Hand-over after the visit to the provincial environment agency. They will tender for a six-rotor drone that carries a greenhouse-gas analyser over landfills, steelworks and pipelines. The contract runs for three years at 150 aircraft a year.

**Size and lift**
- The tender class is 1.6 m between opposite motors.
- Take-off mass must stay below 25 kg, the limit of their pilots' licences.
- Each rotor must be able to pull 75 N, for gusts.

**Analyser**
- It weighs 5 kg and hangs underneath on four M4 screws on a 100 mm square.
- It needs 250 mm of clear height below that face, and 15 V at 40 W.
- It must survive a touchdown at 0.8 m/s.

**Flight and power**
- At least 40 minutes with the analyser on board.
- The stations own chargers for 44.4 V lithium packs. Their charging trailers are sized for aircraft that draw no more than 2.2 kW in a loaded hover.

**Transport and upkeep**
- Packed, no item may exceed the van's bay of 1.1 x 0.85 x 0.8 m.
- Two people should have it ready to fly in ten minutes without special tools.
- Station staff must be able to replace a damaged rotor with its motor in the same time, and must not be able to fit one that turns the wrong way.

**Conditions and safety**
- It flies in light rain.
- Near steelworks a magnetic compass cannot be trusted for heading.
- The safety officer wants a stop for all rotors that works even if the flight computer has failed. Someone standing beside the aircraft must reach it without putting a hand near the blades.

**Price**
- Bids above 90,000 yuan each, with batteries but without the analyser, will be rejected. Tooling has to pay for itself within the contract.

Processes and suppliers are ours to choose.

## Design

**Forty minutes on 2.2 kW**

I start at the worst mass, just under 25 kg. Six rotors then lift about 40.5 N each. The class puts the motors on an 800 mm radius, so neighbours stand 800 mm apart. A 29-inch propeller (737 mm) leaves 63 mm between tips. A 31-inch one would leave 13 mm, too little for arms that flex.

The ideal hover power of a 737 mm disc at 40.5 N is about 252 W, or 1.5 kW for six. With 78% for the propeller and 90% for the motor, both assumed, the batteries give about 2.2 kW. Power rises as diameter falls, so 24-inch propellers would need 2.6 kW. The 29-inch size is settled.

Two 12-cell packs of 24 Ah weigh 3.8 kg each and would make the loaded aircraft 24.8 kg. With 40 W for the analyser and 12 W for the electronics it would draw 2,206 W, just too much for the charging trailers. So I take packs of 22 Ah and 3.5 kg, still the heaviest items in the aircraft. At 24.2 kg each rotor lifts 39.6 N, and the whole draws about 2.13 kW. The packs hold 2 x 44.4 x 22 = 1.95 kWh, and 80% of that lasts about 44 minutes.

At 75 N a rotor needs about 815 W. At 3,600 rpm that is 2.2 N m. I choose a direct-drive outrunner set with an 88 mm stator, 100 rpm/V, 1.6 N m continuous and 2.7 N m peak. Hover takes about 1.2 N m. Direct drive leaves no gearbox to wear or service. Two sealed 12 x 24 x 6 bearings carry the shaft, and its head and a circlip pass the thrust to the lower one.

**Six arms round two batteries**

The packs belong low and central, and must lift straight out. Each is 190 mm wide and stands 50 to 126 mm ahead of or behind the centre, reaching up through the plane of the arms. Tubes running straight from the centre to the four slanting arms would pass through them.

A load-bearing shell is the tidy answer, but at this price it cannot be hand-laid carbon, and polycarbonate has about a thirtieth of aluminium's stiffness. So I weld a frame of 50 x 1 mm 6061 tube and let the shell be a fairing. A spar joins the two side arms. Four rails leave it 126 mm from the centre, pass the packs with 6 mm to spare, and each turns 30° through a mitred knee to meet its arm.

In flight the worst weld is on the spar, just inside the rails. With 75 N on every rotor it sees 75 x 0.70 + 150 x 0.30 = 97 N m. The section modulus is 1,850 mm³, so the stress is 53 MPa, about half of what 6061 keeps beside a weld. Fatigue of that weld has yet to be worked out.

Two 8 mm aluminium bearers cross the floor and screw to the rails. They carry the battery tray, the legs and the payload, so none of these loads hangs on the shell.

The shell is two thermoformed PC halves, bonded at the plane of the arms over routed strips. A formed PC lid covers a 300 x 512 mm hatch. It closes on a sponge gasket with eight quarter-turn studs, which a coin opens. Formed sheet suits 150 a year, because the tools are cheap.

**An arm that comes off**

The span is 2.3 m, so the arms must fold or detach. Folded down at the ends of the stubs, the motors and propellers would stand about 96 mm outside them and make the aircraft 0.90 m wide. That misses the bay, and a damaged arm would still have to be unwired. I make the arms plug in.

At the socket's mouth the joint carries 75 N x 0.432 m = 32 N m. A 45 mm spigot goes 60 mm deep into a socket bonded and dowelled into the frame. A captive M55 x 1.5 collar draws it home by hand and jacks it out again, and a connector inside makes the power and signal contacts. An 8 mm key pin sits in a different place for each direction of rotation, so an arm of the wrong hand stops before the thread engages. Two kinds of spare arm serve all six places.

With one bolt circle for all, a loose propeller of the wrong hand would still fit any hub. So the four screws stand on 23 mm in the anticlockwise rotors and on 26 mm in the clockwise ones, through clamp plate, propeller and hub into the motor bell. A wrong propeller's holes are 1.5 mm out of line, and the screws have 0.2 mm of play. This costs three more kinds of part.

For the arm itself, a straight 50 x 1 tube would weigh about 120 g. Two tapered halves pressed from 0.8 mm 5052 sheet and welded, 53 mm at the root and 32 mm at the tip, weigh about 80 g. Over six arms that saves a quarter of a kilogram, which I need.

The pods are moulded in glass-filled nylon. Their moulds serve 900 pairs a year for three years. Steel sleeves in the pod's web take the preload of the motor screws. Each pod's aluminium cover carries and cools the speed controller.

**Standing over the analyser**

The belly is 335 mm above the floor. The payload plate hangs on four rubber buffers of 50 N/mm together, and its 20 mm posts bring the analyser's top to 287 mm. At 0.8 m/s, 5 kg stretches the rubber by about 8 mm beyond its 1 mm sag. Two keeper posts allow 12 mm and catch the plate if the rubber tears.

The skids are 25 x 1.2 mm tube, 620 mm apart. For the legs I allow 12 g at the worst mass, or 730 N each. The foot stands 181 mm outboard of the flange, so the leg sees 132 N m there. A 20 x 2.5 mm tube then carries 246 MPa. Each welded gear is heat treated again to full T6 temper, but even that guarantees only 240 MPa, so the tube needs a thicker wall. The bearer's 8 x 14 mm horn behind the flange yields at about 63 N m, sooner at its screw holes, and must become deeper.

**Current, heading and the stop**

One board above the spar feeds each arm through a 40 A fuse; a motor peaks at 28 A. It also makes 15 V at 3 A for the analyser. Transistors on it break the return of all six motors. A latching button under the tail, about 200 mm below the blades, drives them directly, without the flight controller. The radio's stop output does the same from a distance, because a hand on its way to the button passes under the rotors. Whoever stands beside the aircraft needs a hand-held stop transmitter, paired with its radio, which isn't in the model yet.

For heading I put two satellite antennas on the side stubs, 500 mm apart. The compass remains as a second source, high in a fin on the lid, away from the motor currents. Its lead has a plug that is undone with the lid held ajar. The arm looms run inside the frame tubes through grommets, and the control and antenna leads in the hull skirt the packs.

**Building it**

The frame is welded and drilled in one jig, and the sockets are bonded in. Tray and bearers follow, then the lower hull, the gear and the upper hull. Decks and board go in through the hatch. The arms are built on the bench, without propellers, and plugged in. Propellers, packs and lid come last.

**Against the note**

- 1.6 m class: met, 1,600 mm.
- Below 25 kg: to be weighed. I budgeted 17.5 kg ready to fly, but my estimate in these materials is 19.2 kg. That makes 24.2 kg with the analyser and leaves 0.8 kg. It is the price of avoiding carbon.
- 75 N per rotor: to be tested; 2.2 N m needed, 2.7 available.
- 40 minutes: to be tested, about 44 expected.
- 2.2 kW in hover: to be tested. On paper it is 2,080 W for the rotors + 40 for the analyser + 12 for the electronics = 2,132 W. Losses in speed controllers, wiring and converters still have to be added; above 68 W, the aircraft must get lighter.
- 44.4 V packs: met.
- Analyser: screw pattern met; height met with 287 mm; supply met with 45 W.
- Touchdown at 0.8 m/s: missed on paper at the 12 g I allow. Legs and bearers must be strengthened, then tested, and the arms' own inertia in a landing is not yet worked through the frame. The analyser feels about 8 g, more if the skids bounce; the agency must say what it bears.
- Van bay: met. The largest item, with the arms off, is 972 x 736 x 697 mm.
- Ten minutes to set up or to change an arm: to be tested.
- Wrong rotation: met, by the key pins for a complete arm and by the two bolt circles for a loose propeller.
- Light rain: to be tested.
- Heading without the compass: to be tested near steel.
- Independent stop: missed by the button while the rotors turn, since the hand passes about 200 mm under the blades. The radio's stop can cover this from beside the aircraft and is to be tested with the flight controller off. The need stays open until its hand-held transmitter is added and the safety officer has agreed to it, since no place on the airframe is clear of the blades.
- Price: not costed, nor is the tooling's payback; both need quotes. Aluminium and formed PC instead of carbon, the moulded pods and one deck for both ends serve it.

Vibration is a weak spot too. I estimate the arms' slow bending at 16 to 25 Hz, and the analyser on its rubber sits at 16 Hz. Another mode near 65 Hz lies just above the rotors' 60 Hz at full pull. The buffers must be retuned away from the arms, and the structure stiffened to lift the upper mode. Both then need a vibration test before the first loaded flight.

design.py (build123d, millimetres) builds the pieces and their assembly, and ends with product, the parts list, where each made piece names the folder of its shop programs. Its other words: bodies: what moves as one, the first standing still; joins: how the copies of a body hold; joints: a tree, each at 0 in the pose drawn; flexible: thin and springy; cables: drawn only; order: each copy with the way it comes from, and how far; show: about six seconds of the product at work; carries: the load of its use; yearly: how many are made in a year; spec: the ratings, loads, sizes and flows of such a product; drives: what moves each axis; tools: tool points with their payload; balances: it walks, flies, swims or balances. Part 1 of 4:

FILE: design.py
"""Six-rotor survey drone, 1.6 m class: shell hull round a tube frame, plug-in arms, direct-drive outrunners, arched skids."""

import functools
import math
from bisect import bisect
from itertools import accumulate

from build123d import *


LOW = (Align.CENTER, Align.CENTER, Align.MIN)
HIGH = (Align.CENTER, Align.CENTER, Align.MAX)
CLEAR_M3, CLEAR_M4 = 3.4, 4.5
M3, M4 = 3, 4  # tapped holes, at the major diameter
PITCH = {M3: 0.5, M4: 0.7}
BLIND_THREAD, BLIND_RUNOUT = 2.5, 1.5  # a blind hole: diameters of thread, and millimetres drilled beyond it
INSERT_D, INSERT_L = 4, 4  # heat-set insert M3
BOND = 0.1  # thickness of a glue line
LEAD_IN = 0.5
PIN_D, PIN_HOLE = 3, 3.05  # dowels that clock and lock a bonded joint; they are set in its glue

# ---- Layout. The nose looks along -y. Heights in the hull count from the plane of the arms' axes.
DIAGONAL = 1600
REACH = DIAGONAL / 2
ARM_Z = 483
ROTORS = [(300, 1, 34), (0, -1, 90), (60, 1, 151), (120, -1, 24), (180, 1, 89), (240, -1, 152)]  # bearing, hand (1: anticlockwise), blade angle
BEARINGS = [bearing for bearing, _, _ in ROTORS]

# Two formed halves meet in the plane of the arms
SKIN, SEAM_GAP = 1.3, 0.16
HULL_ROWS = [(-183, 90, 138, 168), (-143, 128, 186, 212), (-96, 151, 233, 258), (-51, 174, 267, 281), (-16, 187, 289, 291), (0, 190, 293, 293), (44, 190, 293, 293)]  # z, half width, nose, tail
HULL_DRAFT = 0.08  # of the wall above the seam
HULL_FULL = 3.3  # 2 would be an ellipse
STUB_END, STUB_D = 354, 56
STUB_ROWS = [(0, -40), (100, 10), (190, 39), (278, 34), (332, STUB_D / 2), (400, STUB_D / 2)]  # distance from the centre, radius
STUB_BLEND, BILGE_BLEND, CROWN_BLEND = 58, 40, 30
STUB_RUNOUT = 305  # from here outward the blend dies away
BELLY, TOP, TOP_ROUND = -148, 44, 5
CHINE_X, CHINE_Z, CHINE_TILT = 125, -126.5, 40  # the flat along each side that the legs sit on; its normal dips by CHINE_TILT
SEAT_X, SEAT_D = 250, 58  # round seats on and under the side stubs, drafted to come off the forming tool
SEAT_UP, SEAT_DOWN, SEAT_DRAFT, SEAT_ROUND = 41, -42, 8, 5
SEAT_SCREWS = [(0, -19), (0, 19)]
SEAT_HOLE = 16
HATCH, HATCH_ROUND = [(58, 256), (104, 242), (136, 204), (150, 146)], 40  # one quarter of the opening
COAMING_W, COAMING_H, COAMING_DRAFT, COAMING_ROUND = 6, 4, 15, 2  # the upstand round it stiffens its edge and keeps rain out
PANEL_Y, PANEL_Z, PANEL_TILT = 235.5, -115, 45  # a flat under the tail, 200 below the blades; its normal dips by PANEL_TILT
STOP_X, ARMING_X, OUTLET_X = 0, 32, -32  # across that flat: stop button, arming button, payload socket
STOP_THREAD, PANEL_THREAD, PANEL_PLAY = 19, 12, 0.25
LEG_HOLE = 5.5  # wide, for the scatter of forming
RIVET_HOLE, RIVET_HEAD, RIVET_PROUD = 5, 8, 1  # closed-end blind rivet nut M3
GASKET, GASKET_W = 1.5, 5  # soft closed-cell sponge, squeezed by a third, down to the heads of the nuts and receptacles
DRAINS, DRAIN_D = [(0, 130), (30, 0)], 3  # one quarter; in each bay of the floor, and the barometer breathes by them

LID_Z = TOP + RIVET_PROUD
LID_WALL = 1.4
LID_RIM = [(70, 283), (125, 264), (159, 222), (178, 140)]  # one quarter of the flange, which lies on the hull and not flush in it
LID_FOOT = [(90, 268), (120, 258), (151, 218), (162, 150)]  # one quarter of the raised part
LID_DRAFT, LID_ROUND = 10, 3
NOSE_H, RIDGE_Y, RIDGE_H, TAIL_H = 7.5, 168, 85, 13.5
CHEEK_X, CHEEK_SPREAD, CHEEK_LEAN = 131, 3.5, 40  # the side facet: its foot at y = 0, its spread to the rear, its lean
CREASE_Y, CREASE_RISE, CREASE_FOLD = -8, 21, 4  # a fold across that facet: where it leaves the foot, its rise to the rear, its angle
SHOULDER_H, SHOULDER_FALL, SHOULDER_END = 19, 22, 133
GROOVE, GROOVE_AT, GROOVE_DEPTH, GROOVE_TAPER = (140, 9), (26, -98), 2.5, 35  # in each shoulder; GROOVE_AT: down from the facet's foot, and along it
LID_STUDS = [(u * x, v * y) for x, y in ((169, 110), (60, 275)) for u in (-1, 1) for v in (-1, 1)]  # captive; pushed to lock, a quarter turn to open
STUD_D, STUD_HOLE, STUD_HEAD, CATCH_HOLE, CATCH_HEAD = 4, 4.5, 9, 9, 12
TAIL_SLOPE = math.degrees(math.atan2(RIDGE_H - TAIL_H, LID_FOOT[0][1] - RIDGE_Y))

# ---- Fin and cap. Heights count from the underside of the lid's flange.
FIN_ROWS = [(10, 212, 80, 30), (85, 238, 72, 27), (130, 254, 64, 25)]  # z, y of the middle, chord, thickness
CAP_Y, CAP_Z, CAP_D, CAP_H = 258, 150, 95, 19
DISH_D, DISH_H, DISH_RIM = 20, 38, 1.5
CAP_FACET_X, CAP_FACET_LEAN, CAP_RIM = 35, 50, 1
FIN_WALL, NEST_H, CAP_SPIGOT, CAP_SPIGOT_H = 2.4, 34, 66, 3
FIN_SCREWS, FIN_CABLE, FIN_CABLE_D = (48, 90), 69, 9  # down the rear slope from the ridge
DOUBLER, DOUBLER_T = (80, 84), 2  # spreads a knock on the fin over the lid
COMPASS_D, COMPASS_H, COMPASS_DROP = 54, 14, 10

# ---- Pucks and rod antennas
PUCK_D, PUCK_H, PUCK_ROUND = 52, 14, 3
PUCK_FOOT, PUCK_SINK_D = 10.5, 6  # under the screw heads
PATCH_D, PATCH_H = 22, 8
MOUNT_D, MOUNT_FLANGE, MOUNT_BOSS, MOUNT_H = 50, 3, 25, 14
MOUNT_BORE, MOUNT_FLOOR, MOUNT_WALL, MOUNT_RECESS_D = 14, 8, 2, 17
SMA_D, SMA_HOLE, SMA_L, SMA_AF, SMA_NUT = 6.35, 6.5, 10, 8, 2  # SMA bulkhead, 1/4-36
ROD_D, ROD_L = 15, 192

SPIGOT_D, SPIGOT_L, SPIGOT_PLAY = 45, 60, 0.1  # 45 H8/e8 once the plug is anodised
SOCKET_NOSE, SOCKET_LAND, SOCKET_TAIL_D = 14, 18, 47.7  # the tail lies in a tube of the frame, the land in the round end of the stub
SOCKET_D = STUB_D - 2 * SKIN - 0.3
SOCKET_WALL, PLUG_WALL, JOINT_GAP = 6, 4, 8.4  # end walls, and the room between them for the connector
LOCK_THREAD, LOCK_PITCH = 55, 1.5
COLLAR_D, COLLAR_FROM, COLLAR_L = 59, 1, 31
COLLAR_LIP, COLLAR_BORE, COLLAR_SKIRT, COLLAR_RELIEF, COLLAR_RELIEF_D = 4, 51.2, 53.8, 4, 55.6
PLUG_FLANGE_D, PLUG_FLANGE, PLUG_NECK_D = 53.2, 3, 51
PLUG_BORE, PLUG_SLEEVE, PLUG_SLEEVE_BORE = 42.5, 38, 45.5
SEAL_CORD, SEAL_SEAT_D, SEAL_SEAT_L = 1.5, 47.4, 2.2  # O-ring 45 x 1.5
DRAG_RING_D, DRAG_GROOVE_D, DRAG_GROOVE_W, DRAG_GROOVE_AT = 48.5, 48.8, 2, 1.3  # O-ring 48.5 x 1.5 under the collar's lip: it keeps the collar from shaking loose
KEY_D, KEY_L, KEY_PRESS, KEY_PLAY = 8, 30, 0.03, 0.1  # the pin enters before the thread and the connector do
KEY_AT = {1: (-12.5, 0), -1: (-13, 10)}  # by the rotor's hand, on different circles: an arm of the wrong hand stops short of the thread
SOCKET_PIN_L = 6
DSUB_SCREWS, DSUB_CUT, DSUB_FLANGE, DSUB_POWER, DSUB_TAIL = 33.3, (28.4, 11.4), (39.2, 12.5, 0.9), 13.7, 9  # D-sub 7W2, shell size A

ARM_FROM, ARM_TO = 376, 668
ARM_ROOT_D, ARM_MID_D, ARM_TIP_D = 53, 41, 32
ARM_WALL, ARM_SEAT, WELD_GAP = 0.8, 36, 0.1
ROOT_PIN_AT, ROOT_PIN_L, TIP_PIN_AT, TIP_PIN_L = 31, 50, 18, 32  # from each end; upright and flush, they set the rotor's axis and hold if a bond fails

# It is parted on the arm's axis
POD_D, POD_TOP, POD_BOTTOM = 100, 48, -36
POD_WALL, POD_WEB, POD_DRAFT = 2, 2.4, 0.5
NECK_FLARE = [(-84, 19.5), (-22, 44.5)]  # from the rotor's axis, radius
NECK_BLEND = 6
NECK_SPIGOT_D = ARM_TIP_D - 2 * ARM_WALL - 0.3
POD_LIP, POD_RECESS, POD_OPENING = 1.5, 3.2, 72
POD_RIB, POD_RIB_H, POD_RIB_FROM, POD_BOSS_D, POD_BOSS_H = 1.4, 7, 27, 8, 6
LIMITER_D, LIMITER_FLANGE_D, LIMITER_FLANGE = 6, 12, 1  # steel sleeves through the web take the motor screws' preload
COVER_D, COVER_T, COVER_SCREWS = 92, 1.2, 41
COVER_VENTS, COVER_VENT_W = [(21, 48), (26, 38), (31, 24)], 2.5  # air inlets and drains: y, length
ESC_SIZE, ESC_SCREWS = (58, 32, 16), 46

# ---- Motor: 8810 outrunner, 36 slots
MOTOR_D, RIM_H, RIM_WALL = 99, 6, 1.5
BASE_FLOOR, BASE_PAD_D, BASE_PILOT = 2, 48, 2
MOTOR_PCD = 40  # 4 x M4
TOWER_D, TOWER_H, TOWER_SHOULDER_D = 29, 18.6, 22
CARRIER_BORE, CARRIER_SHOULDER_D = 64, 70
BEARING_BORE, BEARING_D, BEARING_W = 12, 24, 6  # 6901
BEARING_SEAT_D, JOURNAL_D = BEARING_D - 0.01, BEARING_BORE - 0.01  # ISO fits M6 and g6: the shaft slides through, and no force passes the balls
STATOR_D, STATOR_BORE, STATOR_Z, STACK = 88, 68, 6.5, 10
SLOTS, POLES, AIR_GAP, MAGNET_T, RING_D = 36, 42, 0.5, 2, 97
COIL_END = 2.5
VENT_R, VENT_W, VENT_SPAN = 28, 7, 42  # four air windows through base and pod
PHASE_X, PHASE_SLOT, PHASE_GUARD = 41, (7, 22), 1  # way for the three phase leads; the pod's slot is smaller, and keeps them off the metal
BELL_UNDER, BELL_EDGE, BELL_TOP, BELL_CROWN_D = 20, 22.5, 26, 94
SPOKES, SPOKE_W, WINDOW_FROM, WINDOW_TO, WINDOW_ROUND = 6, 7, 19, 43, 3.5
SHAFT_HEAD_D, SHAFT_HEAD, SHAFT_SEAT_D, SHAFT_PRESS, SHAFT_BORE, SHAFT_END = 17, 2, 13, 0.04, 8, -5.5
SHIM, CIRCLIP_D, CIRCLIP_SLOT = 0.5, 11.5, 1.1  # DIN 988, DIN 471
WAVE_BORE, WAVE_D, WAVE_T = 12.8, 15.6, 0.2  # on the upper inner ring; it preloads both bearings with 20 N
HUB_D, HUB_H, HUB_BORE, HUB_PILOT, HUB_PLAY, CLAMP_T = 33, 12, 6, 6, 0.06, 3

# ---- Propeller 29 x 9.5: bought, carbon, in balanced pairs
PROP_D, PROP_BOSS_D, PROP_BOSS_T = 737, 38, 4.5
PROP_BORE, PROP_PCD = 10, {1: 23, -1: 26}  # 4 x M3, by the rotor's hand: a propeller of the wrong hand doesn't fit
BLADE_ROWS = [(0, 30, 0, 3.6, 0), (22, 30, 0, 3.8, 0), (45, 33, 8, 4.4, 0), (80, 46, 13, 4.4, 0.5), (120, 56, 13.5, 4.2, 1), (170, 56, 12, 3.7, 1.5), (230, 49, 9.5, 3, 2), (290, 39, 7.5, 2.4, 3), (345, 26, 6.5, 1.8, 4.5), (PROP_D / 2, 13, 6, 1.4, 5)]  # radius, chord, pitch angle, thickness, rise
BLADE_EDGE, BLADE_CAMBER = 0.9, 0.04

TRACK, SKID_D, SKID_WALL, SKID_L = 620, 25, 1.2, 960  # the wall bears 3 g on two tips
SLEEVE_D, SLEEVE_MOUTH_D, SLEEVE_L, SLEEVE_END = 35, 32, 180, 6
SKID_Z = SLEEVE_D / 2
LEG_D, LEG_WALL, LEG_Y, LEG_LEAN, LEG_R = 20, 2.5, 128, 10, 360  # the wall bears 12 g, a touchdown at 0.9 m/s
LEG_TURN = 90 - CHINE_TILT
TIE_D, TIE_WALL, TIE_BACK = 16, 1, 34  # TIE_BACK: along the leg from its flange
FLANGE_L, FLANGE_W, FLANGE_T, FLANGE_SCREWS = 48, 27, 5, 36
VENT_D = 3  # lets the welding gas out of closed tubes

# ---- Centre frame. A spar joins the side arms; a rail and a knee lead each slanting arm round the packs to the spar
# Alone it lets a motor rise 2.7 mm in a loaded hover, and has 50 MPa at the welds with 75 N on all six
FRAME_D, FRAME_WALL, RAIL_X, KNEE_ANGLE = 50, 1, 126, 30
RAIL_FROM = 7  # trims the tips of the saddle
NUT_HOLE, NUT_HEAD, NUT_L = 6, 9, 10  # blind rivet nut M4
LOOM_HOLE, GROMMET_BORE, GROMMET_D, GROMMET_LIP = 16, 12, 20, 1.2
SPAR_LOOM_X, RAIL_LOOM_Y = 182, 88  # where the looms enter the tubes

STRIP_T, STRIP_W, STRIP_END = 8, 5, 285
DECK_T, DECK_Z = 2.5, FRAME_D / 2 + RIVET_PROUD
DECK, DECK_SCREWS = [(135, 133), (135, 196), (104, 233)], (145, 190)  # one half of the tail's deck, and its screws along a rail; the nose has the same
DECK_WINDOWS = [(0, 178, 34, 56), (80, 195, 40, 40)]  # one half: x, y, width, length
LID_SOCKET_AT = (72, 145)
BEARER_T, BEARER_H, BEARER_HORN = 8, 22, 14
UPRIGHT_W, UPRIGHT_ABOVE, UPRIGHT_BELOW = 7, 8, 14  # from each horn to the side of a rail
TRAY, TRAY_T, TRAY_SCREWS, TRAY_SINK = (200, 264), 4, 75, 6.9
TRAY_WINDOWS = [(0, 0, 44, 70), (58, 0, 48, 70)]
PAD, PAD_T, PAD_X = (50, 70), 2, 42
PACK, PACK_Y = (190, 76, 135), 88
STRAP_W, STRAP_T, STRAP_LAP, STRAP_SLOT = 25, 1.5, 60, 8  # it goes round the pack's narrow way, so that the pack can't tip or slide fore and aft
PACK_LOOP = (90, 16, 16)  # to lift it by: length, width, height
PAYLOAD_PLATE, PAYLOAD_T, PAYLOAD_SCREWS, PAYLOAD_POST = (124, 176), 3, 100, 20  # 4 x M4 on a square; the posts hold the payload below the keepers
PAYLOAD_WINDOW = (76, 90)
PAYLOAD_DAMPER, PAYLOAD_DAMPER_X = (15, 25, M4, 10), 50  # diameter, height, thread, stud; 50 N/mm together: 16 Hz with 5 kg and 25 Hz with 2, against 41 Hz of the rotors
KEEPER_L, KEEPER_HOLE, KEEPER_WASHER = 40, 14, (4.3, 20, 1)  # two posts pass the plate freely, leave the rubber its stroke in a hard landing, and catch the plate if the rubber tears

# ---- Power board and avionics
BOARD, BOARD_T, BOARD_LIFT, BOARD_HOLES = (268, 92), 2, 6, {M3: 3.2, M4: 4.3}
PILOT_POSTS, BOARD_RAIL_Y, BOARD_SPAR_X = (40, 36), 38, 40
XT30, XT60, XT90 = (10.2, 5.2, 5, 1.8, 16), (15.6, 8.1, 7.2, 4.5, 24), (21, 10.2, 11, 6, 30)  # length, width, pitch, hole, mated height
PACK_SOCKET_X, PACK_SOCKET_Y, ARM_SOCKET_X, ARM_SOCKET_Y = 62, 20, 106, 24
OUTLET_SOCKET = (-53, -26, 90)  # 15 V for the payload; no other plug fits it
RAIL_SOCKETS = [(-53, y) for y in (-12, 2, 16)]  # 5 V B and stop line for the radio; 5 V B and 5 V A for the flight controller
STOP_SOCKET = (-53, 28)
GH, GH_TWO, GH_DEPTH, GH_PROUD = (9, 3.4), (4, 3.4), 4, 2  # JST GH plugs of six pins and of two
PLUG_GRIP = 0.02  # what a plug springs in its socket, on each side
PILOT_LIFT, PILOT_PLATE, PILOT_PLATE_T = 16, (92, 84), 2  # a rigid mount: the inertial units are isolated inside the case
UNIT_THREAD = 5
# size, place, screws, and ports as (bearing of the face, place along it)
PILOT = (72, 52, 18), (0, 0), (28, 18), [(180, -16), (180, 0), (180, 16), (270, 0), (90, -24), (90, -8), (90, 8), (90, 24)]
RADIO = (96, 64, 24), (0, -182), (40, 24), [(90, 30), (90, 0)]
SIGNAL_HUB = (70, 46, 14), (0, 166), (24, 15), [(0, -13), (0, 0), (0, 13), (180, -13), (180, 0), (180, 13), (270, -24)]
RECEIVER = (64, 34, 16), (0, 214), (24, 10), [(180, 7)]
FAN_D, SMA_STUB, RECEIVER_SMA_Y, LEAD_BOSS = 40, 9, 7, (24, 12, 6)


def polar(radius, angle, z=0):
    return Vector(radius * math.cos(math.radians(angle)), radius * math.sin(math.radians(angle)), z)


def corners(x, y):
    """A place and its mirror images in both axes."""
    return list(dict.fromkeys([(x, y), (-x, y), (-x, -y), (x, -y)]))


# ---- Worked out from the sizes above
FLOOR = BELLY + SKIN
TRAY_Z = FLOOR + BEARER_H
PACK_Z = TRAY_Z + TRAY_T + PAD_T
DECK_TOP = DECK_Z + DECK_T
BOARD_Z = DECK_Z + BOARD_LIFT
BOARD_TOP = BOARD_Z + BOARD_T
CHINE_OUT = Vector(math.cos(math.radians(CHINE_TILT)), 0, -math.sin(math.radians(CHINE_TILT)))
CHINE_UP = Vector(-CHINE_OUT.Z, 0, CHINE_OUT.X)
CHINE = Plane((CHINE_X, 0, CHINE_Z), x_dir=CHINE_UP, z_dir=CHINE_OUT)
PANEL = Plane((0, PANEL_Y, PANEL_Z), x_dir=(1, 0, 0), z_dir=(0, math.cos(math.radians(PANEL_TILT)), -math.sin(math.radians(PANEL_TILT))))
KNEE_R, KNEE_Y = RAIL_X / math.sin(math.radians(KNEE_ANGLE)), RAIL_X / math.tan(math.radians(KNEE_ANGLE))
FRAME_END = STUB_END - SOCKET_LAND - BOND
UPRIGHT_X = RAIL_X + FRAME_D / 2 + RIVET_PROUD
LEG_RISE = ARM_Z + CHINE_Z + FLANGE_T * CHINE_OUT.Z - SKID_Z
LEG_TOP_Y = LEG_Y - LEG_RISE * math.tan(math.radians(LEG_LEAN))
REAR_SLOPE = Plane((0, RIDGE_Y, RIDGE_H), x_dir=(1, 0, 0), z_dir=(0, math.sin(math.radians(TAIL_SLOPE)), math.cos(math.radians(TAIL_SLOPE))))
SPIGOT_TIP = SOCKET_NOSE - SPIGOT_L
SOCKET_FLOOR = SPIGOT_TIP - JOINT_GAP
ARM_ROOT = ARM_FROM - STUB_END
NECK_END = ARM_TO - REACH
PROP_Z = BELL_TOP + HUB_H
SOCKET_TAIL = SOCKET_FLOOR - SOCKET_WALL
SOCKET_PIN_Z = SOCKET_TAIL + SOCKET_WALL / 2
COLLAR_SEAT = SOCKET_NOSE + PLUG_FLANGE
DRAG_GROOVE = (COLLAR_SEAT + DRAG_GROOVE_AT, COLLAR_SEAT + DRAG_GROOVE_AT + DRAG_GROOVE_W)
COVER_Z = POD_BOTTOM + POD_RECESS - COVER_T
STATOR_TOP = STATOR_Z + STACK
PILOT_PLATE_Z = BOARD_TOP + PILOT_LIFT
PAYLOAD_Z = BELLY - PAYLOAD_DAMPER[1] - PAYLOAD_T
BOARD_SCREWS = [*corners(RAIL_X, BOARD_RAIL_Y), *corners(BOARD_SPAR_X, 0)]
PACK_SOCKETS = [(PACK_SOCKET_X, way * PACK_SOCKET_Y, 0) for way in (-1, 1)]  # x, y, bearing of the plus pin
ARM_SOCKETS = [(math.copysign(ARM_SOCKET_X, at.X), round(at.Y) * ARM_SOCKET_Y, 180 * (at.X > 0)) for at in (polar(1, bearing) for bearing in BEARINGS)]


def all_round(quarter):
    """A doubly symmetric outline from the corners of one quarter, anticlockwise."""
    half = [*quarter[::-1], *((-x, y) for x, y in quarter)]
    return [*half, *((-x, -y) for x, y in half)]


def rounded_outline(quarter, radius):
    with BuildSketch() as outline:
        Polygon(*all_round(quarter), align=None)
        fillet(outline.vertices(), radius)
    return outline.sketch


def turned(*points):
    """A section (radius, z), revolved about z."""
    with BuildPart() as part:
        with BuildSketch(Plane.XZ):
            Polygon(*points, align=None)
        revolve(axis=Axis.Z)
    return part.part


def through(rows, x):
    """The sizes at x on smooth curves through rows (x, size, ...)."""
    k = min(max(bisect(rows, (x,)) - 1, 0), len(rows) - 2)
    before, a, b, after = (rows[min(max(k + j, 0), len(rows) - 1)] for j in (-1, 0, 1, 2))
    step, sizes = b[0] - a[0], []
    t = min(max((x - a[0]) / step, 0), 1)
    for i in range(1, len(a)):
        rate = (b[i] - a[i]) / step
        beside = ((v[i] - u[i]) / (v[0] - u[0]) if u is not v else rate for u, v in ((before, a), (b, after)))
        p, q = (2 * r * rate / (r + rate) if r * rate > 0 else 0 for r in beside)
        sizes.append(a[i] + t * t * (3 - 2 * t) * (b[i] - a[i]) + step * t * (1 - t) * ((1 - t) * p - t * q))
    return sizes


# ---------------------------------------------------------------- hull
def blend(a, b, width):
    return min(a, b) - width * max(1 - abs(a - b) / width, 0) ** 3 / 5


def off_hull(x, y, z):
    """How far a point lies outside the bowl and the six stubs that flow into it. Belly and top are domed here, and cut flat later."""
    wide, nose, tail = (size - HULL_DRAFT * max(z, 0) for size in through(HULL_ROWS, z))
    x, y, long = abs(x), abs(y), nose if y < 0 else tail
    size = ((x / wide) ** HULL_FULL + (y / long) ** HULL_FULL) ** (1 / HULL_FULL) + 1e-9
    side = (size - 1) / max(math.hypot((x / wide / size) ** 2 / wide, (y / long / size) ** 2 / long), 1 / long)
    inside = blend(-0.8 * side, z - BELLY + 6 + 10 * (1 - size**2), BILGE_BLEND)
    inside = blend(inside, TOP + 16 + 25 * (1 - size**2) - z, CROWN_BLEND)
    stub = min(math.hypot(y * c - x * s, z) - through(STUB_ROWS, x * c + y * s)[0] for c, s in ((1, 0), (0.5, math.sqrt(0.75))))
    return blend(max(math.hypot(x, y) - STUB_RUNOUT, 0) ** 2 / 80 - inside, stub, STUB_BLEND)


def on_hull(start, way):
    (x, y, z), (u, v, w), far = start, way, 0
    gap = lambda d: off_hull(x + u * d, y + v * d, z + w * d)
    while abs(here := gap(far)) > 1e-7:
        far -= max(here / max((gap(far + 0.01) - here) / 0.01, 0.3), -25)
    return start + way * far


def measured(curve, weight=lambda point: 1):
    """A curve over 0 to 1, paced by its length; and that length."""
    steps = [k / 30 for k in range(31)]
    fine = [curve(t) for t in steps]
    run = [0, *accumulate((b - a).length * weight(a) for a, b in zip(fine, fine[1:]))]
    return lambda share: curve(through(list(zip(run, steps)), run[-1] * share)[0]), run[-1]


@functools.cache
def hull_sections(bearing, hand, side, count=16, points=12):
    """Sections from seam to keel on one hand of a stub, from its round end to the web half way to the next: points with their normals."""
    axis = lambda t: polar(STUB_END * (1 - t), bearing)
    seam, seam_length = measured(lambda t: on_hull(axis(t), polar(1, bearing + hand * (30 + 60 * (1 - t) ** 4))))
    keel, keel_length = measured(lambda t: on_hull(axis(t), Vector(0, 0, side)))
    normal = lambda p: Vector([off_hull(*(p + d)) - off_hull(*(p - d)) for d in (Vector(0.01, 0, 0), Vector(0, 0.01, 0), Vector(0, 0, 0.01))]).normalized()
    sections = []
    for t in (k / count for k in range(count + 1)):
        share = lambda length: t * t + t * (1 - t) * 0.6 * STUB_END / length
        hub = axis(share(STUB_END))
        out, down = ((end - hub).normalized() for end in (seam(share(seam_length)), keel(share(keel_length))))
        section, _ = measured(lambda s: on_hull(hub, (out * math.cos(s * math.pi / 2) + down * math.sin(s * math.pi / 2)).normalized()), lambda p: 1 / (1 + (max(p.Z - TOP, 0) / 12) ** 2))
        sections.append([(p, normal(p)) for p in (section(j / points) for j in range(points + 1))])
    return sections


@functools.cache
def fairing(count):
    """Weights that turn points on a curve into the poles of a fair curve through them."""
    n, each = count - 1, range(count)
    spread = [[math.comb(n, j) * (i / n) ** j * (1 - i / n) ** (n - j) for j in each] for i in each]
    share = [[float(i == j) for j in each] for i in each]
    for _ in range(30):
        share = [[share[i][j] + (i == j) - sum(spread[i][k] * share[k][j] for k in each) for j in each] for i in each]
    return share


def faired(points):
    return [[sum(w * p[c] for w, p in zip(row, points)) for c in range(3)] for row in fairing(len(points))]


@functools.cache
def hull_loft(side, wall):
    """The solid on one side of the seam (1: above), wall inside the outer skin."""
    faces = []
    for bearing in (-60, 0, 60):
        for hand in (1, -1):
            sections = [[tuple(p - n * wall) for p, n in section] for section in hull_sections(bearing, hand, side)]
            poles = [faired(row) for row in zip(*(faired([(*s[0][:2], 0), *s[1:]]) for s in sections))]
            faces += [Face.make_bezier_surface([[(way * x, y, z) for x, y, z in row] for row in poles]) for way in (1, -1)]
    edges = [edge for face in faces for edge in face.edges()]
    seam = [edge for edge in edges if abs((edge @ 0.5).Z) < 1e-6]
    for bearing in BEARINGS:
        mouth = Wire([edge for edge in edges if (edge @ 0.5).dot(polar(1, bearing)) > STUB_END - 0.01])
        seam.append(Edge.make_line(mouth @ 0, mouth @ 1))
        faces.append(Face(Wire([*mouth.edges(), seam[-1]])))
    return Solid(Shell([*faces, Face(Wire(seam))]))


@functools.cache
def hull_form(side, wall):
    """That solid with its flats, seats and coaming."""
    seat = (SEAT_UP if side > 0 else -SEAT_DOWN) - wall
    with BuildPart() as boss:
        Cone(SEAT_D / 2 - wall + 30 * math.tan(math.radians(SEAT_DRAFT)), SEAT_D / 2 - wall, 30, align=HIGH)
        fillet(boss.faces().sort_by(Axis.Z)[-1].edges(), SEAT_ROUND - wall)
    coaming = offset(rounded_outline(HATCH, HATCH_ROUND), COAMING_W - 0.8 * wall)
    with BuildPart() as form:
        add(hull_loft(side, wall))
        if side > 0:
            split(bisect_by=Plane.XY.offset(TOP - wall), keep=Keep.BOTTOM)
            fillet(form.faces().sort_by(Axis.Z)[-1].edges(), TOP_ROUND - wall)
            extrude(Pos(0, 0, TOP - wall) * coaming, amount=COAMING_H, dir=(0, 0, 1), taper=COAMING_DRAFT)
            fillet(form.faces().sort_by(Axis.Z)[-1].edges(), COAMING_ROUND - wall)
        else:
            split(bisect_by=Plane.XY.offset(BELLY + wall), keep=Keep.TOP)
            with Locations(Rot(0, 0, 0), Rot(0, 0, 180)):
                with Locations(CHINE.offset(-wall)):
                    Box(140, 500, 30, align=LOW, mode=Mode.SUBTRACT)
            with Locations(PANEL.offset(-wall)):
                Box(240, 160, 30, align=LOW, mode=Mode.SUBTRACT)
        with Locations(*(Location((x, 0, side * seat), (90 - 90 * side, 0, 0)) for x in (-SEAT_X, SEAT_X))):
            add(boss.part)
    return form.part


def hull_shell(side):
    """It leaves room for the glue in the seam."""
    with BuildPart() as shell:
        add(hull_form(side, 0))
        add(hull_form(side, SKIN), mode=Mode.SUBTRACT)
        split(bisect_by=Plane((0, 0, side * SEAM_GAP / 2), z_dir=(0, 0, side)), keep=Keep.TOP)
    return shell.part


def seat_holes(z):
    """(x, y, z, diameter) of the holes in both seats at that height."""
    return [(way * SEAT_X + x, y, z, d) for way in (1, -1) for x, y, d in ((0, 0, SEAT_HOLE), *((*at, RIVET_HOLE) for at in SEAT_SCREWS))]


def leg_screw_places():
    """On the outside of the chines, z outward."""
    return [Rot(0, 0, turn) * CHINE.location * Pos(x, y) for turn in (0, 180) for x, y in corners(FLANGE_SCREWS / 2, LEG_TOP_Y)]


def slanting_holes():
    """(place, diameter) of the holes in the chines and the tail's flat."""
    panel = ((STOP_X, STOP_THREAD), (ARMING_X, PANEL_THREAD), (OUTLET_X, PANEL_THREAD))
    return [*((place, LEG_HOLE) for place in leg_screw_places()), *((PANEL.location * Pos(x, 0), d + PANEL_PLAY) for x, d in panel)]


PAYLOAD_DAMPERS, KEEPERS = corners(PAYLOAD_DAMPER_X, LEG_TOP_Y), corners(0, LEG_TOP_Y)
BELLY_HOLES = [*((x, y, BELLY, CLEAR_M4) for x, y in PAYLOAD_DAMPERS + KEEPERS), *((x, y, BELLY, DRAIN_D) for drain in DRAINS for x, y in corners(*drain))]
LAND_HOLES = [(x, y, TOP, CATCH_HOLE) for x, y in LID_STUDS]


def drills(holes):
    return [Solid.make_cylinder(d / 2, 4 * SKIN, Plane((x, y, z - 2 * SKIN))) for x, y, z, d in holes]


def make_lower_hull():
    shell = hull_shell(-1)
    slanting = [Solid.make_cylinder(d / 2, 4 * SKIN, Plane(place).offset(-2 * SKIN)) for place, d in slanting_holes()]
    with BuildPart() as hull:
        add(shell)
        add([*drills(BELLY_HOLES + seat_holes(SEAT_DOWN)), *slanting], mode=Mode.SUBTRACT)
    return hull.part


def make_upper_hull():
    shell, hatch = hull_shell(1), rounded_outline(HATCH, HATCH_ROUND)
    with BuildPart() as hull:
        add(shell)
        extrude(Pos(0, 0, TOP) * hatch, amount=2 * COAMING_H, mode=Mode.SUBTRACT)
        add(drills(LAND_HOLES + seat_holes(SEAT_UP)), mode=Mode.SUBTRACT)
    return hull.part


# ---------------------------------------------------------------- lid, fin, cap
def facet(point, bearing, tilt):
    """A plane whose outward normal is tilted from upright toward that bearing."""
    return Plane(point, z_dir=polar(math.sin(math.radians(tilt)), bearing, math.cos(math.radians(tilt))))


def cut_to(planes, inset):
    with BuildPart() as block:
        with Locations((0, 0, -12)):
            Box(600, 800, 150, align=LOW)
        for plane in planes:
            split(bisect_by=plane.offset(-inset), keep=Keep.BOTTOM)
    return block.part


@functools.cache
def lid_form(wall, base=(420, 620)):
    """A wedge with a folded facet and a grooved shoulder cut into each side, on a base plate, wall inside the outer skin."""
    foot, nose_y = all_round(LID_FOOT), -LID_FOOT[0][1]
    front = facet((0, nose_y, NOSE_H), -90, math.degrees(math.atan2(RIDGE_H - NOSE_H, RIDGE_Y - nose_y)))
    risers = [facet((*a, LID_WALL), math.degrees(math.atan2(b[1] - a[1], b[0] - a[0])) - 90, 90 - LID_DRAFT) for a, b in zip(foot, foot[1:] + foot[:1])]
    cheeks, shoulders = ([facet((way * CHEEK_X, 0, SHOULDER_H), 90 - way * (90 + CHEEK_SPREAD), tilt) for way in (1, -1)] for tilt in (90 - CHEEK_LEAN, SHOULDER_FALL))
    wedge = cut_to([front, REAR_SLOPE, *risers], LID_ROUND)
    folds = []
    for way, cheek in zip((1, -1), cheeks):
        along = polar(1, 90 - way * CHEEK_SPREAD)
        crease = along.rotate(Axis((0, 0, 0), cheek.z_dir), way * CREASE_RISE)
        folds.append(Plane(cheek.origin + along * CREASE_Y, z_dir=cheek.z_dir.rotate(Axis((0, 0, 0), crease), way * CREASE_FOLD)))
    profile = cut_to(cheeks, wall) + cut_to(folds, wall) + cut_to([*shoulders, facet((0, SHOULDER_END, SHOULDER_H), 90, SHOULDER_FALL)], wall)
    with BuildPart() as form:
        add(wedge)
        offset(amount=LID_ROUND - wall)
        add(profile, mode=Mode.INTERSECT)
        with Locations((0, 0, LID_WALL - wall)):
            Box(*base, 20, align=HIGH)
        for way, shoulder in zip((1, -1), shoulders):
            with BuildSketch(Plane(shoulder.origin, x_dir=polar(1, 90 - way * CHEEK_SPREAD), z_dir=shoulder.z_dir)):
                with Locations((GROOVE_AT[1], -way * GROOVE_AT[0])):
                    SlotOverall(*(size + 2 * wall / math.cos(math.radians(GROOVE_TAPER)) for size in GROOVE))
            extrude(amount=-GROOVE_DEPTH - wall, taper=GROOVE_TAPER, mode=Mode.SUBTRACT)
    return form.part


def lid_slope_holes():
    """(across, down the slope, diameter)"""
    return [*((0, down, CLEAR_M3) for down in FIN_SCREWS), (0, FIN_CABLE, FIN_CABLE_D)]


def make_lid():
    outside, inside, rim = lid_form(0), lid_form(LID_WALL), rounded_outline(LID_RIM, 60)
    with BuildPart() as lid:
        add(outside)
        add(inside, mode=Mode.SUBTRACT)
        extrude(rim, amount=2 * RIDGE_H, mode=Mode.INTERSECT)
        with Locations(*LID_STUDS):
            Cylinder(STUD_HOLE / 2, 4 * LID_WALL, mode=Mode.SUBTRACT)
        for across, down, d in lid_slope_holes():
            with Locations(REAR_SLOPE * Pos(across, down)):
                Cylinder(d / 2, 4 * LID_WALL, mode=Mode.SUBTRACT)
    return lid.part


def make_fin():
    """A strut on the lid's rear slope, carrying a dish for the compass; it is printed with a sparse core."""
    bore, seat = CAP_SPIGOT / 2 - FIN_WALL, COMPASS_D / 2 + 0.3
    dish = turned((0, -DISH_H), (DISH_D / 2, -DISH_H), (CAP_D / 2, -DISH_RIM), (CAP_D / 2, 0), (CAP_SPIGOT / 2, 0), (CAP_SPIGOT / 2, CAP_SPIGOT_H), (0, CAP_SPIGOT_H))
    nest = turned((0, -NEST_H), (FIN_CABLE_D / 2 + 1, -NEST_H), (seat - 3, -COMPASS_DROP - 2), (seat - 3, -COMPASS_DROP), (seat, -COMPASS_DROP), (seat, -5), (bore, 0), (bore, CAP_SPIGOT_H), (0, CAP_SPIGOT_H))
    foot, top = REAR_SLOPE.from_local_coords((0, FIN_CABLE, 0)), Vector(0, CAP_Y, CAP_Z - NEST_H)
    with BuildPart() as fin:
        for z, y, chord, thickness in FIN_ROWS:
            with BuildSketch(Plane.XY.offset(z)):
                with Locations((0, y)):
                    Ellipse(thickness / 2, chord / 2)
        loft()
        split(bisect_by=REAR_SLOPE, keep=Keep.TOP)
        with Locations((0, CAP_Y, CAP_Z)):
            add(dish)
            add(nest, mode=Mode.SUBTRACT)
        with Locations(*(REAR_SLOPE * Pos(0, down) for down in FIN_SCREWS)):
            Cylinder(INSERT_D / 2, INSERT_L + 2, align=LOW, mode=Mode.SUBTRACT)
        with Locations(Plane((foot + top) / 2, z_dir=top - foot)):
            Cylinder(FIN_CABLE_D / 2, (top - foot).length + FIN_CABLE_D, mode=Mode.SUBTRACT)
    return fin.part


def make_fin_doubler():
    with BuildPart() as doubler:
        with BuildSketch():
            RectangleRounded(*DOUBLER, 16)
            Circle(FIN_CABLE_D / 2, mode=Mode.SUBTRACT)
            with Locations(*((0, down - FIN_CABLE) for down in FIN_SCREWS)):
                Circle(CLEAR_M3 / 2, mode=Mode.SUBTRACT)
        extrude(amount=DOUBLER_T)
    return doubler.part


def dome(radius, height):
    with BuildPart() as form:
        with BuildSketch(Plane.XZ):
            with BuildLine():
                Polyline((0, height), (0, 0), (radius, 0), (radius, CAP_RIM))
                TangentArc((0, height), (radius, CAP_RIM), tangent=(1, 0))
            make_face()
        revolve(axis=Axis.Z)
    return form.part


def make_fin_cap():
    outside, socket = dome(CAP_D / 2, CAP_H), CAP_SPIGOT / 2 + 2 * BOND
    hollow = turned((0, 0), (socket, 0), (socket, CAP_SPIGOT_H + 0.2), (COMPASS_D / 2 + 3, CAP_SPIGOT_H + 0.2), (COMPASS_D / 2 - 12, CAP_H - 2 * FIN_WALL), (0, CAP_H - 2 * FIN_WALL))
    with BuildPart() as cap:
        add(outside)
        for way in (1, -1):
            split(bisect_by=facet((way * CAP_FACET_X, 0, CAP_SPIGOT_H + CAP_RIM), 90 - 90 * way, 90 - CAP_FACET_LEAN), keep=Keep.BOTTOM)
        Box(2 * (CAP_FACET_X + CAP_SPIGOT_H * math.tan(math.radians(CAP_FACET_LEAN))), CAP_D + 1, CAP_H + 1, align=LOW, mode=Mode.INTERSECT)
        add(hollow, mode=Mode.SUBTRACT)
    return cap.part


def make_lid_gasket():
    """A narrow band, which the light lid can squeeze, with an eye round each receptacle."""
    rim = rounded_outline(LID_RIM, 60)
    outer, inner = offset(rim, -LEAD_IN), offset(rim, -LEAD_IN - GASKET_W)
    with BuildPart() as gasket:
        with BuildSketch():
            add(outer)
            add(inner, mode=Mode.SUBTRACT)
            with Locations(*LID_STUDS):
                Circle(CATCH_HEAD / 2 + GASKET_W / 2)
                Circle(CATCH_HEAD / 2 + 0.2, mode=Mode.SUBTRACT)
            add(outer, mode=Mode.INTERSECT)
        extrude(amount=GASKET)
    return gasket.part


# ---------------------------------------------------------------- antennas
def circles(part, *places):
    """The round edges at these (diameter, z)."""
    return [edge for edge in part.edges().filter_by(GeomType.CIRCLE) if any(abs(2 * edge.radius - d) + (edge.arc_center - Vector(0, 0, z)).length < 1e-3 for d, z in places)]


def make_seat_gasket():
    with BuildPart() as gasket:
        with BuildSketch():
            Circle(MOUNT_D / 2)
            Circle(SEAT_HOLE / 2, mode=Mode.SUBTRACT)
            with Locations(*SEAT_SCREWS):
                Circle(RIVET_HEAD / 2 + 0.2, mode=Mode.SUBTRACT)
        extrude(amount=GASKET)
    return gasket.part


def make_puck():
    with BuildPart() as puck:
        Cylinder(PUCK_D / 2, PUCK_H, align=LOW)
        fillet(circles(puck, (PUCK_D, PUCK_H)), PUCK_ROUND)
        Cylinder(PATCH_D / 2 + 2 * BOND, PATCH_H + 1, align=LOW, mode=Mode.SUBTRACT)
        chamfer(circles(puck, (PUCK_D, 0), (PATCH_D + 4 * BOND, 0)), LEAD_IN)
        with Locations(*((x, y, PUCK_H) for x, y in SEAT_SCREWS)):
            CounterBoreHole(CLEAR_M3 / 2, PUCK_SINK_D / 2, PUCK_H - PUCK_FOOT)
    return puck.part


def make_antenna_mount():
    """From the face on the hull outward."""
    with BuildPart() as mount:
        Cylinder(MOUNT_D / 2, MOUNT_FLANGE, align=LOW)
        Cylinder(MOUNT_BOSS / 2, MOUNT_H, align=LOW)
        Cylinder(MOUNT_BORE / 2, MOUNT_FLOOR, align=LOW, mode=Mode.SUBTRACT)
        with Locations((0, 0, MOUNT_H)):
            CounterBoreHole(SMA_HOLE / 2, MOUNT_RECESS_D / 2, MOUNT_H - MOUNT_FLOOR - MOUNT_WALL)
        chamfer(circles(mount, (MOUNT_D, 0), (MOUNT_D, MOUNT_FLANGE), (MOUNT_BOSS, MOUNT_H), (MOUNT_RECESS_D, MOUNT_H), (MOUNT_BORE, 0)), LEAD_IN)
        with Locations(*SEAT_SCREWS):
            Hole(CLEAR_M3 / 2)
    return mount.part


# ---------------------------------------------------------------- arm and pod
ARM_L = ARM_TO - ARM_FROM
ARM_LINE = [(0, ARM_ROOT_D / 2), (ARM_L / 2, ARM_MID_D / 2), (ARM_L - ARM_SEAT, ARM_TIP_D / 2)]
ARM_PINS = (ROOT_PIN_AT, ARM_L - TIP_PIN_AT)


def arm_radius(x):
    """Outside, x from the root. The last stretch is parallel, for the pod's spigot."""
    taper = Edge.make_three_point_arc(*ARM_LINE)
    centre = taper.arc_center
    return centre.Y - math.copysign(math.sqrt(taper.radius**2 - (min(x, ARM_L - ARM_SEAT) - centre.X) ** 2), centre.Y)


def make_arm_half():
    """Along x from the root, above the seam."""
    outer, inner = ([*((x, r - wall) for x, r in ARM_LINE), (ARM_L - BOND, ARM_TIP_D / 2 - wall)] for wall in (0, ARM_WALL))
    with BuildPart() as half:
        with BuildSketch():
            with BuildLine():
                for line in (outer, inner):
                    ThreePointArc(*line[:3])
                Line(outer[0], inner[0])
                Polyline(*outer[2:], *inner[:1:-1])
            make_face()
        revolve(axis=Axis.X, revolution_arc=180)
        split(bisect_by=Plane.XY.offset(WELD_GAP / 2), keep=Keep.TOP)
        with Locations(*((x, 0) for x in ARM_PINS)):
            Hole(PIN_HOLE / 2, ARM_ROOT_D)
    return half.part


@functools.cache
def pod_form(side, wall):
    """Barrel, flared neck and spigot on one side of the parting, wall inside the outer skin."""
    end = POD_TOP - (wall and POD_WEB) if side > 0 else -POD_BOTTOM - (wall and POD_RECESS + wall)
    tip, spigot, barrel = ARM_TIP_D / 2 - wall, NECK_SPIGOT_D / 2 - wall, POD_D / 2 - wall
    flare = [(NECK_END + 1.5 * wall, tip), *((x + 0.3 * wall, r - wall) for x, r in NECK_FLARE)]
    with BuildPart() as form:
        with BuildSketch():
            with BuildLine():
                ThreePointArc(*flare)
                Polyline(flare[-1], (0, 0), (NECK_END - ARM_SEAT, 0), (NECK_END - ARM_SEAT, spigot), (NECK_END + 0.4 * wall, spigot), flare[0])
            make_face()
        revolve(axis=Axis.X)
        with Locations(Rot(90 - 90 * side, 0, 0)):
            Box(4 * POD_D, POD_D, end, align=LOW, mode=Mode.INTERSECT)
            Cone(barrel, barrel - end * math.tan(math.radians(POD_DRAFT)), end, align=LOW)
        if wall:
            fillet(form.faces().filter_by(Axis.Z).sort_by(Axis.Z)[-1 if side > 0 else 0].edges(), wall / 4)
        else:
            fillet(form.edges().filter_by(GeomType.BSPLINE), NECK_BLEND)
            fillet(form.faces().filter_by(Axis.Z).sort_by(Axis.Z)[-1 if side > 0 else 0].edges(), 0.4 if side > 0 else 1.5)
    return form.part


def pod_lip(play):
    """The half lap round the barrel; the neck's halves are held by the arm."""
    with BuildPart() as lip:
        Cone(POD_D / 2 - POD_WALL / 2 - 0.05 + play, POD_D / 2 - POD_WALL / 2 - 0.1 + play, POD_LIP + play, align=LOW)
        Cone(POD_D / 2 - POD_WALL - 2 * play, POD_D / 2 - POD_WALL - 2 * play + 0.05, POD_LIP + play, align=LOW, mode=Mode.SUBTRACT)
        split(bisect_by=Plane.YZ.offset(-POD_D / 4 - 5 * play), keep=Keep.TOP)
    return lip.part


def motor_openings(guard=0):
    """Air windows and the phase leads' slot, in the pod's web and the motor's base."""
    with BuildSketch() as openings:
        for bearing in range(0, 360, 90):
            SlotArc(Edge.make_three_point_arc(*(polar(VENT_R, bearing + way * VENT_SPAN / 2) for way in (-1, 0, 1))), VENT_W)
        with Locations((PHASE_X, 0)):
            SlotOverall(*(size - 2 * guard for size in PHASE_SLOT[::-1]), rotation=90)
    return openings.sketch


def make_pod_top():
    outside, inside, lap, openings = pod_form(1, 0), pod_form(1, POD_WALL), pod_lip(BOND), motor_openings(PHASE_GUARD)
    rib_end = POD_D / 2 - POD_WALL + 0.4
    with BuildPart() as pod:
        add(outside)
        add([inside, lap], mode=Mode.SUBTRACT)
        with BuildSketch(Plane.XY.offset(POD_TOP - POD_WEB)):
            with PolarLocations((POD_RIB_FROM + rib_end) / 2, 4, 45):
                Rectangle(rib_end - POD_RIB_FROM, POD_RIB)
        extrude(amount=-POD_RIB_H, taper=1)
        with BuildSketch(Plane.XY.offset(POD_TOP)):
            add(openings)
            Circle(TOWER_D / 2 + 0.15)
            with PolarLocations(MOTOR_PCD / 2, 4, 45):
                Circle(LIMITER_D / 2)
        extrude(amount=-POD_WEB, mode=Mode.SUBTRACT)
        with Locations((NECK_END - TIP_PIN_AT, 0)):
            Cylinder(PIN_HOLE / 2, ARM_TIP_D, mode=Mode.SUBTRACT)
    return pod.part


def make_pod_bottom():
    outside, inside, lip = pod_form(-1, 0), pod_form(-1, POD_WALL), pod_lip(0)
    with BuildPart() as pod:
        add(outside)
        add(inside, mode=Mode.SUBTRACT)
        add(lip)
        with Locations((0, 0, POD_BOTTOM)):
            Cone(COVER_D / 2 + 0.5, COVER_D / 2 + 0.3, POD_RECESS, align=LOW, mode=Mode.SUBTRACT)
        with Locations((0, 0, POD_BOTTOM + POD_RECESS)):
            Cylinder(POD_OPENING / 2, POD_WALL, align=LOW, mode=Mode.SUBTRACT)
            with PolarLocations(COVER_SCREWS, 4, 45):
                Cone(POD_BOSS_D / 2, POD_BOSS_D / 2 - 0.15, POD_BOSS_H, align=LOW)
                Cylinder(INSERT_D / 2, POD_BOSS_H, align=LOW, mode=Mode.SUBTRACT)
        with Locations((NECK_END - TIP_PIN_AT, 0)):
            Cylinder(PIN_HOLE / 2, ARM_TIP_D, mode=Mode.SUBTRACT)
    return pod.part


def make_pod_cover():
    """Carries and cools the speed controller."""
    with BuildPart() as cover:
        with BuildSketch():
            Circle(COVER_D / 2)
            with PolarLocations(COVER_SCREWS, 4, 45):
                Circle(CLEAR_M3 / 2, mode=Mode.SUBTRACT)
            with GridLocations(ESC_SCREWS, 0, 2, 1):
                Circle(CLEAR_M3 / 2, mode=Mode.SUBTRACT)
            for y, length in COVER_VENTS:
                with Locations((0, y), (0, -y)):
                    SlotOverall(length, COVER_VENT_W, mode=Mode.SUBTRACT)
        extrude(amount=COVER_T)
    return cover.part


# ---------------------------------------------------------------- arm joint
def connector_cutout():
    with BuildSketch() as cutout:
        RectangleRounded(*DSUB_CUT[::-1], 2.5)
    return cutout.sketch


SOCKET_PIN_FLOOR = FRAME_D / 2 - SOCKET_PIN_L - 1

def socket_blank():
    with BuildPart() as socket:
        with BuildSketch(Plane.XZ):
            Polygon((0, SOCKET_TAIL), (SOCKET_TAIL_D / 2, SOCKET_TAIL), (SOCKET_TAIL_D / 2, -SOCKET_LAND), (SOCKET_D / 2, -SOCKET_LAND), (SOCKET_D / 2, BOND), (LOCK_THREAD / 2, BOND), (LOCK_THREAD / 2, SOCKET_NOSE), (0, SOCKET_NOSE), align=None)
        revolve(axis=Axis.Z)
        with Locations((0, 0, SOCKET_NOSE)):
            CounterBoreHole(SPIGOT_D / 2, SEAL_SEAT_D / 2, SEAL_SEAT_L, SOCKET_NOSE - SOCKET_FLOOR)
        chamfer(circles(socket, (SOCKET_TAIL_D, SOCKET_TAIL), (SOCKET_D, -SOCKET_LAND), (SEAL_SEAT_D, SOCKET_NOSE), (SPIGOT_D, SOCKET_NOSE - SEAL_SEAT_L)), 0.3)
        chamfer(circles(socket, (LOCK_THREAD, SOCKET_NOSE)), 1)
    return socket.part


def arm_socket(hand):
    blank, cutout = socket_blank(), connector_cutout()
    with BuildPart() as socket:
        add(blank)
        with BuildSketch(Plane.XY.offset(SOCKET_TAIL)):
            add(cutout)
            with GridLocations(0, DSUB_SCREWS, 1, 2):
                Circle(M3 / 2)
            with Locations(KEY_AT[hand]):
                Circle((KEY_D - KEY_PRESS) / 2)
        extrude(amount=SOCKET_WALL, mode=Mode.SUBTRACT)
        with Locations(*(Plane((way * SOCKET_PIN_FLOOR, 0, SOCKET_PIN_Z), z_dir=(way, 0, 0)) for way in (1, -1))):
            Cylinder(PIN_HOLE / 2, SOCKET_PIN_L, align=LOW, mode=Mode.SUBTRACT)
    return socket.part


def make_arm_socket_a():
    return arm_socket(1)


def make_arm_socket_b():
    return arm_socket(-1)


def plug_blank():
    spigot, end = SPIGOT_D - SPIGOT_PLAY, ARM_ROOT + PLUG_SLEEVE
    tip = round(arm_radius(PLUG_SLEEVE) - ARM_WALL - 2 * BOND, 1)
    with BuildPart() as plug:
        with BuildSketch(Plane.XZ):
            Polygon((0, SPIGOT_TIP), (spigot / 2, SPIGOT_TIP), (spigot / 2, SOCKET_NOSE), (PLUG_FLANGE_D / 2, SOCKET_NOSE), (PLUG_FLANGE_D / 2, COLLAR_SEAT), (PLUG_NECK_D / 2, COLLAR_SEAT), (PLUG_NECK_D / 2, ARM_ROOT), (tip, end), (0, end), align=None)
        revolve(axis=Axis.Z)
        with Locations((0, 0, end)):
            CounterBoreHole(PLUG_BORE / 2, PLUG_SLEEVE_BORE / 2, end - SOCKET_NOSE - 2, end - SPIGOT_TIP - PLUG_WALL)
        with BuildSketch(Plane.XY.offset(DRAG_GROOVE[0])):
            Circle(PLUG_FLANGE_D / 2)
            Circle(DRAG_GROOVE_D / 2, mode=Mode.SUBTRACT)
        extrude(amount=DRAG_GROOVE_W, mode=Mode.SUBTRACT)
        chamfer(circles(plug, (spigot, SPIGOT_TIP)), 1)
        chamfer(circles(plug, (2 * tip, end), (PLUG_SLEEVE_BORE, end), (PLUG_FLANGE_D, SOCKET_NOSE)), 0.3)
    return plug.part


def arm_plug(hand):
    blank, cutout = plug_blank(), connector_cutout()
    with BuildPart() as plug:
        add(blank)
        with BuildSketch(Plane.XY.offset(SPIGOT_TIP)):
            add(cutout)
            with GridLocations(0, DSUB_SCREWS, 1, 2):
                Circle(M3 / 2)
            with Locations(KEY_AT[hand]):
                Circle((KEY_D + KEY_PLAY) / 2)
        extrude(amount=PLUG_WALL, mode=Mode.SUBTRACT)
        with Locations((0, 0, ARM_ROOT + ROOT_PIN_AT)):
            Cylinder(PIN_HOLE / 2, PLUG_FLANGE_D, rotation=(0, 90, 0), mode=Mode.SUBTRACT)
    return plug.part


def make_arm_plug_a():
    return arm_plug(1)


def make_arm_plug_b():
    return arm_plug(-1)


def make_lock_collar():
    """Captive between the plug's flange and the arm's root: it draws the arm in, and jacks it out again."""
    end, lip = COLLAR_FROM + COLLAR_L, COLLAR_SEAT + COLLAR_LIP
    bores = [(LOCK_THREAD, COLLAR_FROM, COLLAR_SEAT - COLLAR_RELIEF), (COLLAR_RELIEF_D, COLLAR_SEAT - COLLAR_RELIEF, COLLAR_SEAT), (COLLAR_BORE, COLLAR_SEAT, lip), (COLLAR_SKIRT, lip, end)]
    with BuildPart() as collar:
        with BuildSketch(Plane.XZ):
            Polygon((COLLAR_D / 2, end), (COLLAR_D / 2, COLLAR_FROM), *((d / 2, z) for d, *ends in bores for z in ends), align=None)
        revolve(axis=Axis.Z)
        chamfer(circles(collar, (COLLAR_D, COLLAR_FROM), (COLLAR_D, end)), 1)
        chamfer(circles(collar, (COLLAR_BORE, COLLAR_SEAT), (COLLAR_SKIRT, end), (LOCK_THREAD, COLLAR_FROM)), 0.2)
    return collar.part


# ---------------------------------------------------------------- motor
CARRIER_D = STATOR_BORE - 0.06  # bonded seat
BASE_TROUGHS = [(TOWER_D, CARRIER_BORE, STATOR_Z), (BASE_PAD_D, CARRIER_BORE, BASE_FLOOR), (CARRIER_SHOULDER_D, MOTOR_D - 2 * RIM_WALL, BASE_FLOOR)]  # diameters, floor


def motor_base_blank():
    with BuildPart() as blank:
        for d, low, high in ((TOWER_D, -BASE_PILOT, TOWER_H), (MOTOR_D, 0, RIM_H), (CARRIER_SHOULDER_D, 0, STATOR_Z), (CARRIER_D, 0, STATOR_TOP)):
            with Locations((0, 0, low)):
                Cylinder(d / 2, high - low, align=LOW)
        Hole(TOWER_SHOULDER_D / 2)
        with Locations((0, 0, -BASE_PILOT), (0, 0, TOWER_H - BEARING_W)):
            Cylinder(BEARING_SEAT_D / 2, BEARING_W, align=LOW, mode=Mode.SUBTRACT)
        chamfer(circles(blank, (BEARING_SEAT_D, -BASE_PILOT), (BEARING_SEAT_D, TOWER_H), (TOWER_D, -BASE_PILOT), (CARRIER_D, STATOR_TOP), (MOTOR_D, 0)), 0.3)
    return blank.part


def make_motor_base():
    blank, openings = motor_base_blank(), motor_openings()
    with BuildPart() as base:
        add(blank)
        for inner, outer, floor in BASE_TROUGHS:
            with BuildSketch(Plane.XY.offset(floor)):
                Circle(outer / 2)
                Circle(inner / 2, mode=Mode.SUBTRACT)
            extrude(amount=TOWER_H, mode=Mode.SUBTRACT)
        extrude(openings, amount=BASE_FLOOR, dir=(0, 0, 1), mode=Mode.SUBTRACT)
        with PolarLocations(MOTOR_PCD / 2, 4, 45):
            Hole(M4 / 2)
    return base.part


def bell_blank():
    seat = RING_D + 0.06  # bonded seat
    with BuildPart() as blank:
        with BuildSketch(Plane.XZ):
            Polygon((0, BELL_TOP), (HUB_D / 2 + 1, BELL_TOP), (BELL_CROWN_D / 2, BELL_EDGE), (MOTOR_D / 2, BELL_UNDER), (MOTOR_D / 2, STATOR_Z), (seat / 2, STATOR_Z), (seat / 2, STATOR_TOP), (BELL_CROWN_D / 2, STATOR_TOP), (BELL_CROWN_D / 2, BELL_UNDER), (0, BELL_UNDER), align=None)
        revolve(axis=Axis.Z)
        Hole(SHAFT_SEAT_D / 2)
        chamfer(circles(blank, (seat, STATOR_Z), (SHAFT_SEAT_D, BELL_TOP)), 0.3)
    return blank.part


def bell_window():
    with BuildSketch() as window:
        Circle(WINDOW_TO)
        Circle(WINDOW_FROM, mode=Mode.SUBTRACT)
        for way in (1, -1):
            split(bisect_by=Plane((0, 0, 0), z_dir=polar(1, way * (180 / SPOKES - 90))).offset(SPOKE_W / 2), keep=Keep.TOP)
        fillet(window.vertices(), WINDOW_ROUND)
    return window.sketch


def motor_bell(hand):
    """With shaft and magnets it is balanced to G2.5, by epoxy putty inside the rim."""
    blank, window = bell_blank(), bell_window()
    with BuildPart() as bell:
        add(blank)
        with BuildSketch(Plane.XY.offset(BELL_UNDER)):
            with PolarLocations(0, SPOKES):
                add(window)
            with PolarLocations(PROP_PCD[hand] / 2, 4, 45):
                Circle(M3 / 2)
        extrude(amount=BELL_TOP, mode=Mode.SUBTRACT)
    return bell.part


def make_motor_bell_a():
    return motor_bell(1)


def make_motor_bell_b():
    return motor_bell(-1)


CIRCLIP_Z = -BASE_PILOT - SHIM


def make_motor_shaft():
    """Its head and a circlip carry the thrust."""
    seat, top = SHAFT_SEAT_D + SHAFT_PRESS, BELL_TOP + SHAFT_HEAD
    with BuildPart() as shaft:
        for d, low in ((SHAFT_HEAD_D, BELL_TOP), (seat, BELL_UNDER + 0.3), (JOURNAL_D, SHAFT_END)):
            with Locations((0, 0, low)):
                Cylinder(d / 2, top - low, align=LOW)
        with BuildSketch(Plane.XY.offset(CIRCLIP_Z)):
            Circle(BEARING_BORE)
            Circle(CIRCLIP_D / 2, mode=Mode.SUBTRACT)
        extrude(amount=-CIRCLIP_SLOT, mode=Mode.SUBTRACT)
        Hole(SHAFT_BORE / 2)
        chamfer(circles(shaft, (SHAFT_HEAD_D, top), (JOURNAL_D, SHAFT_END)), LEAD_IN)
        chamfer(circles(shaft, (seat, BELL_UNDER + 0.3)), 0.3)
    return shaft.part


def propeller_hub(hand):
    """Centred on the shaft's head; its pilot centres the propeller."""
    recess, pilot = SHAFT_HEAD_D + HUB_PLAY, PROP_BORE - HUB_PLAY
    with BuildPart() as hub:
        Cylinder(HUB_D / 2, HUB_H, align=LOW)
        Cylinder(pilot / 2, HUB_H + HUB_PILOT, align=LOW)
        Cylinder(recess / 2, SHAFT_HEAD + LEAD_IN, align=LOW, mode=Mode.SUBTRACT)
        Hole(HUB_BORE / 2)
        chamfer(circles(hub, (HUB_D, 0), (HUB_D, HUB_H), (pilot, HUB_H + HUB_PILOT)), LEAD_IN)
        chamfer(circles(hub, (recess, 0)), 0.3)
        with PolarLocations(PROP_PCD[hand] / 2, 4, 45):
            Hole(CLEAR_M3 / 2)
    return hub.part


def make_propeller_hub_a():
    return propeller_hub(1)


def make_propeller_hub_b():
    return propeller_hub(-1)


def clamp_plate(hand):
    with BuildPart() as plate:
        with BuildSketch():
            Circle(HUB_D / 2)
            Circle(PROP_BORE / 2 + 0.15, mode=Mode.SUBTRACT)
            with PolarLocations(PROP_PCD[hand] / 2, 4, 45):
                Circle(CLEAR_M3 / 2, mode=Mode.SUBTRACT)
        extrude(amount=CLAMP_T)
    return plate.part


def make_clamp_plate_a():
    return clamp_plate(1)


def make_clamp_plate_b():
    return clamp_plate(-1)


# ---------------------------------------------------------------- propeller
BLADE_STATIONS = [8 + (PROP_D / 2 - 8) * k / 24 for k in range(25)]
CHORD_STEPS = [0, 0.03, 0.1, 0.22, 0.38, 0.55, 0.72, 0.87, 1]
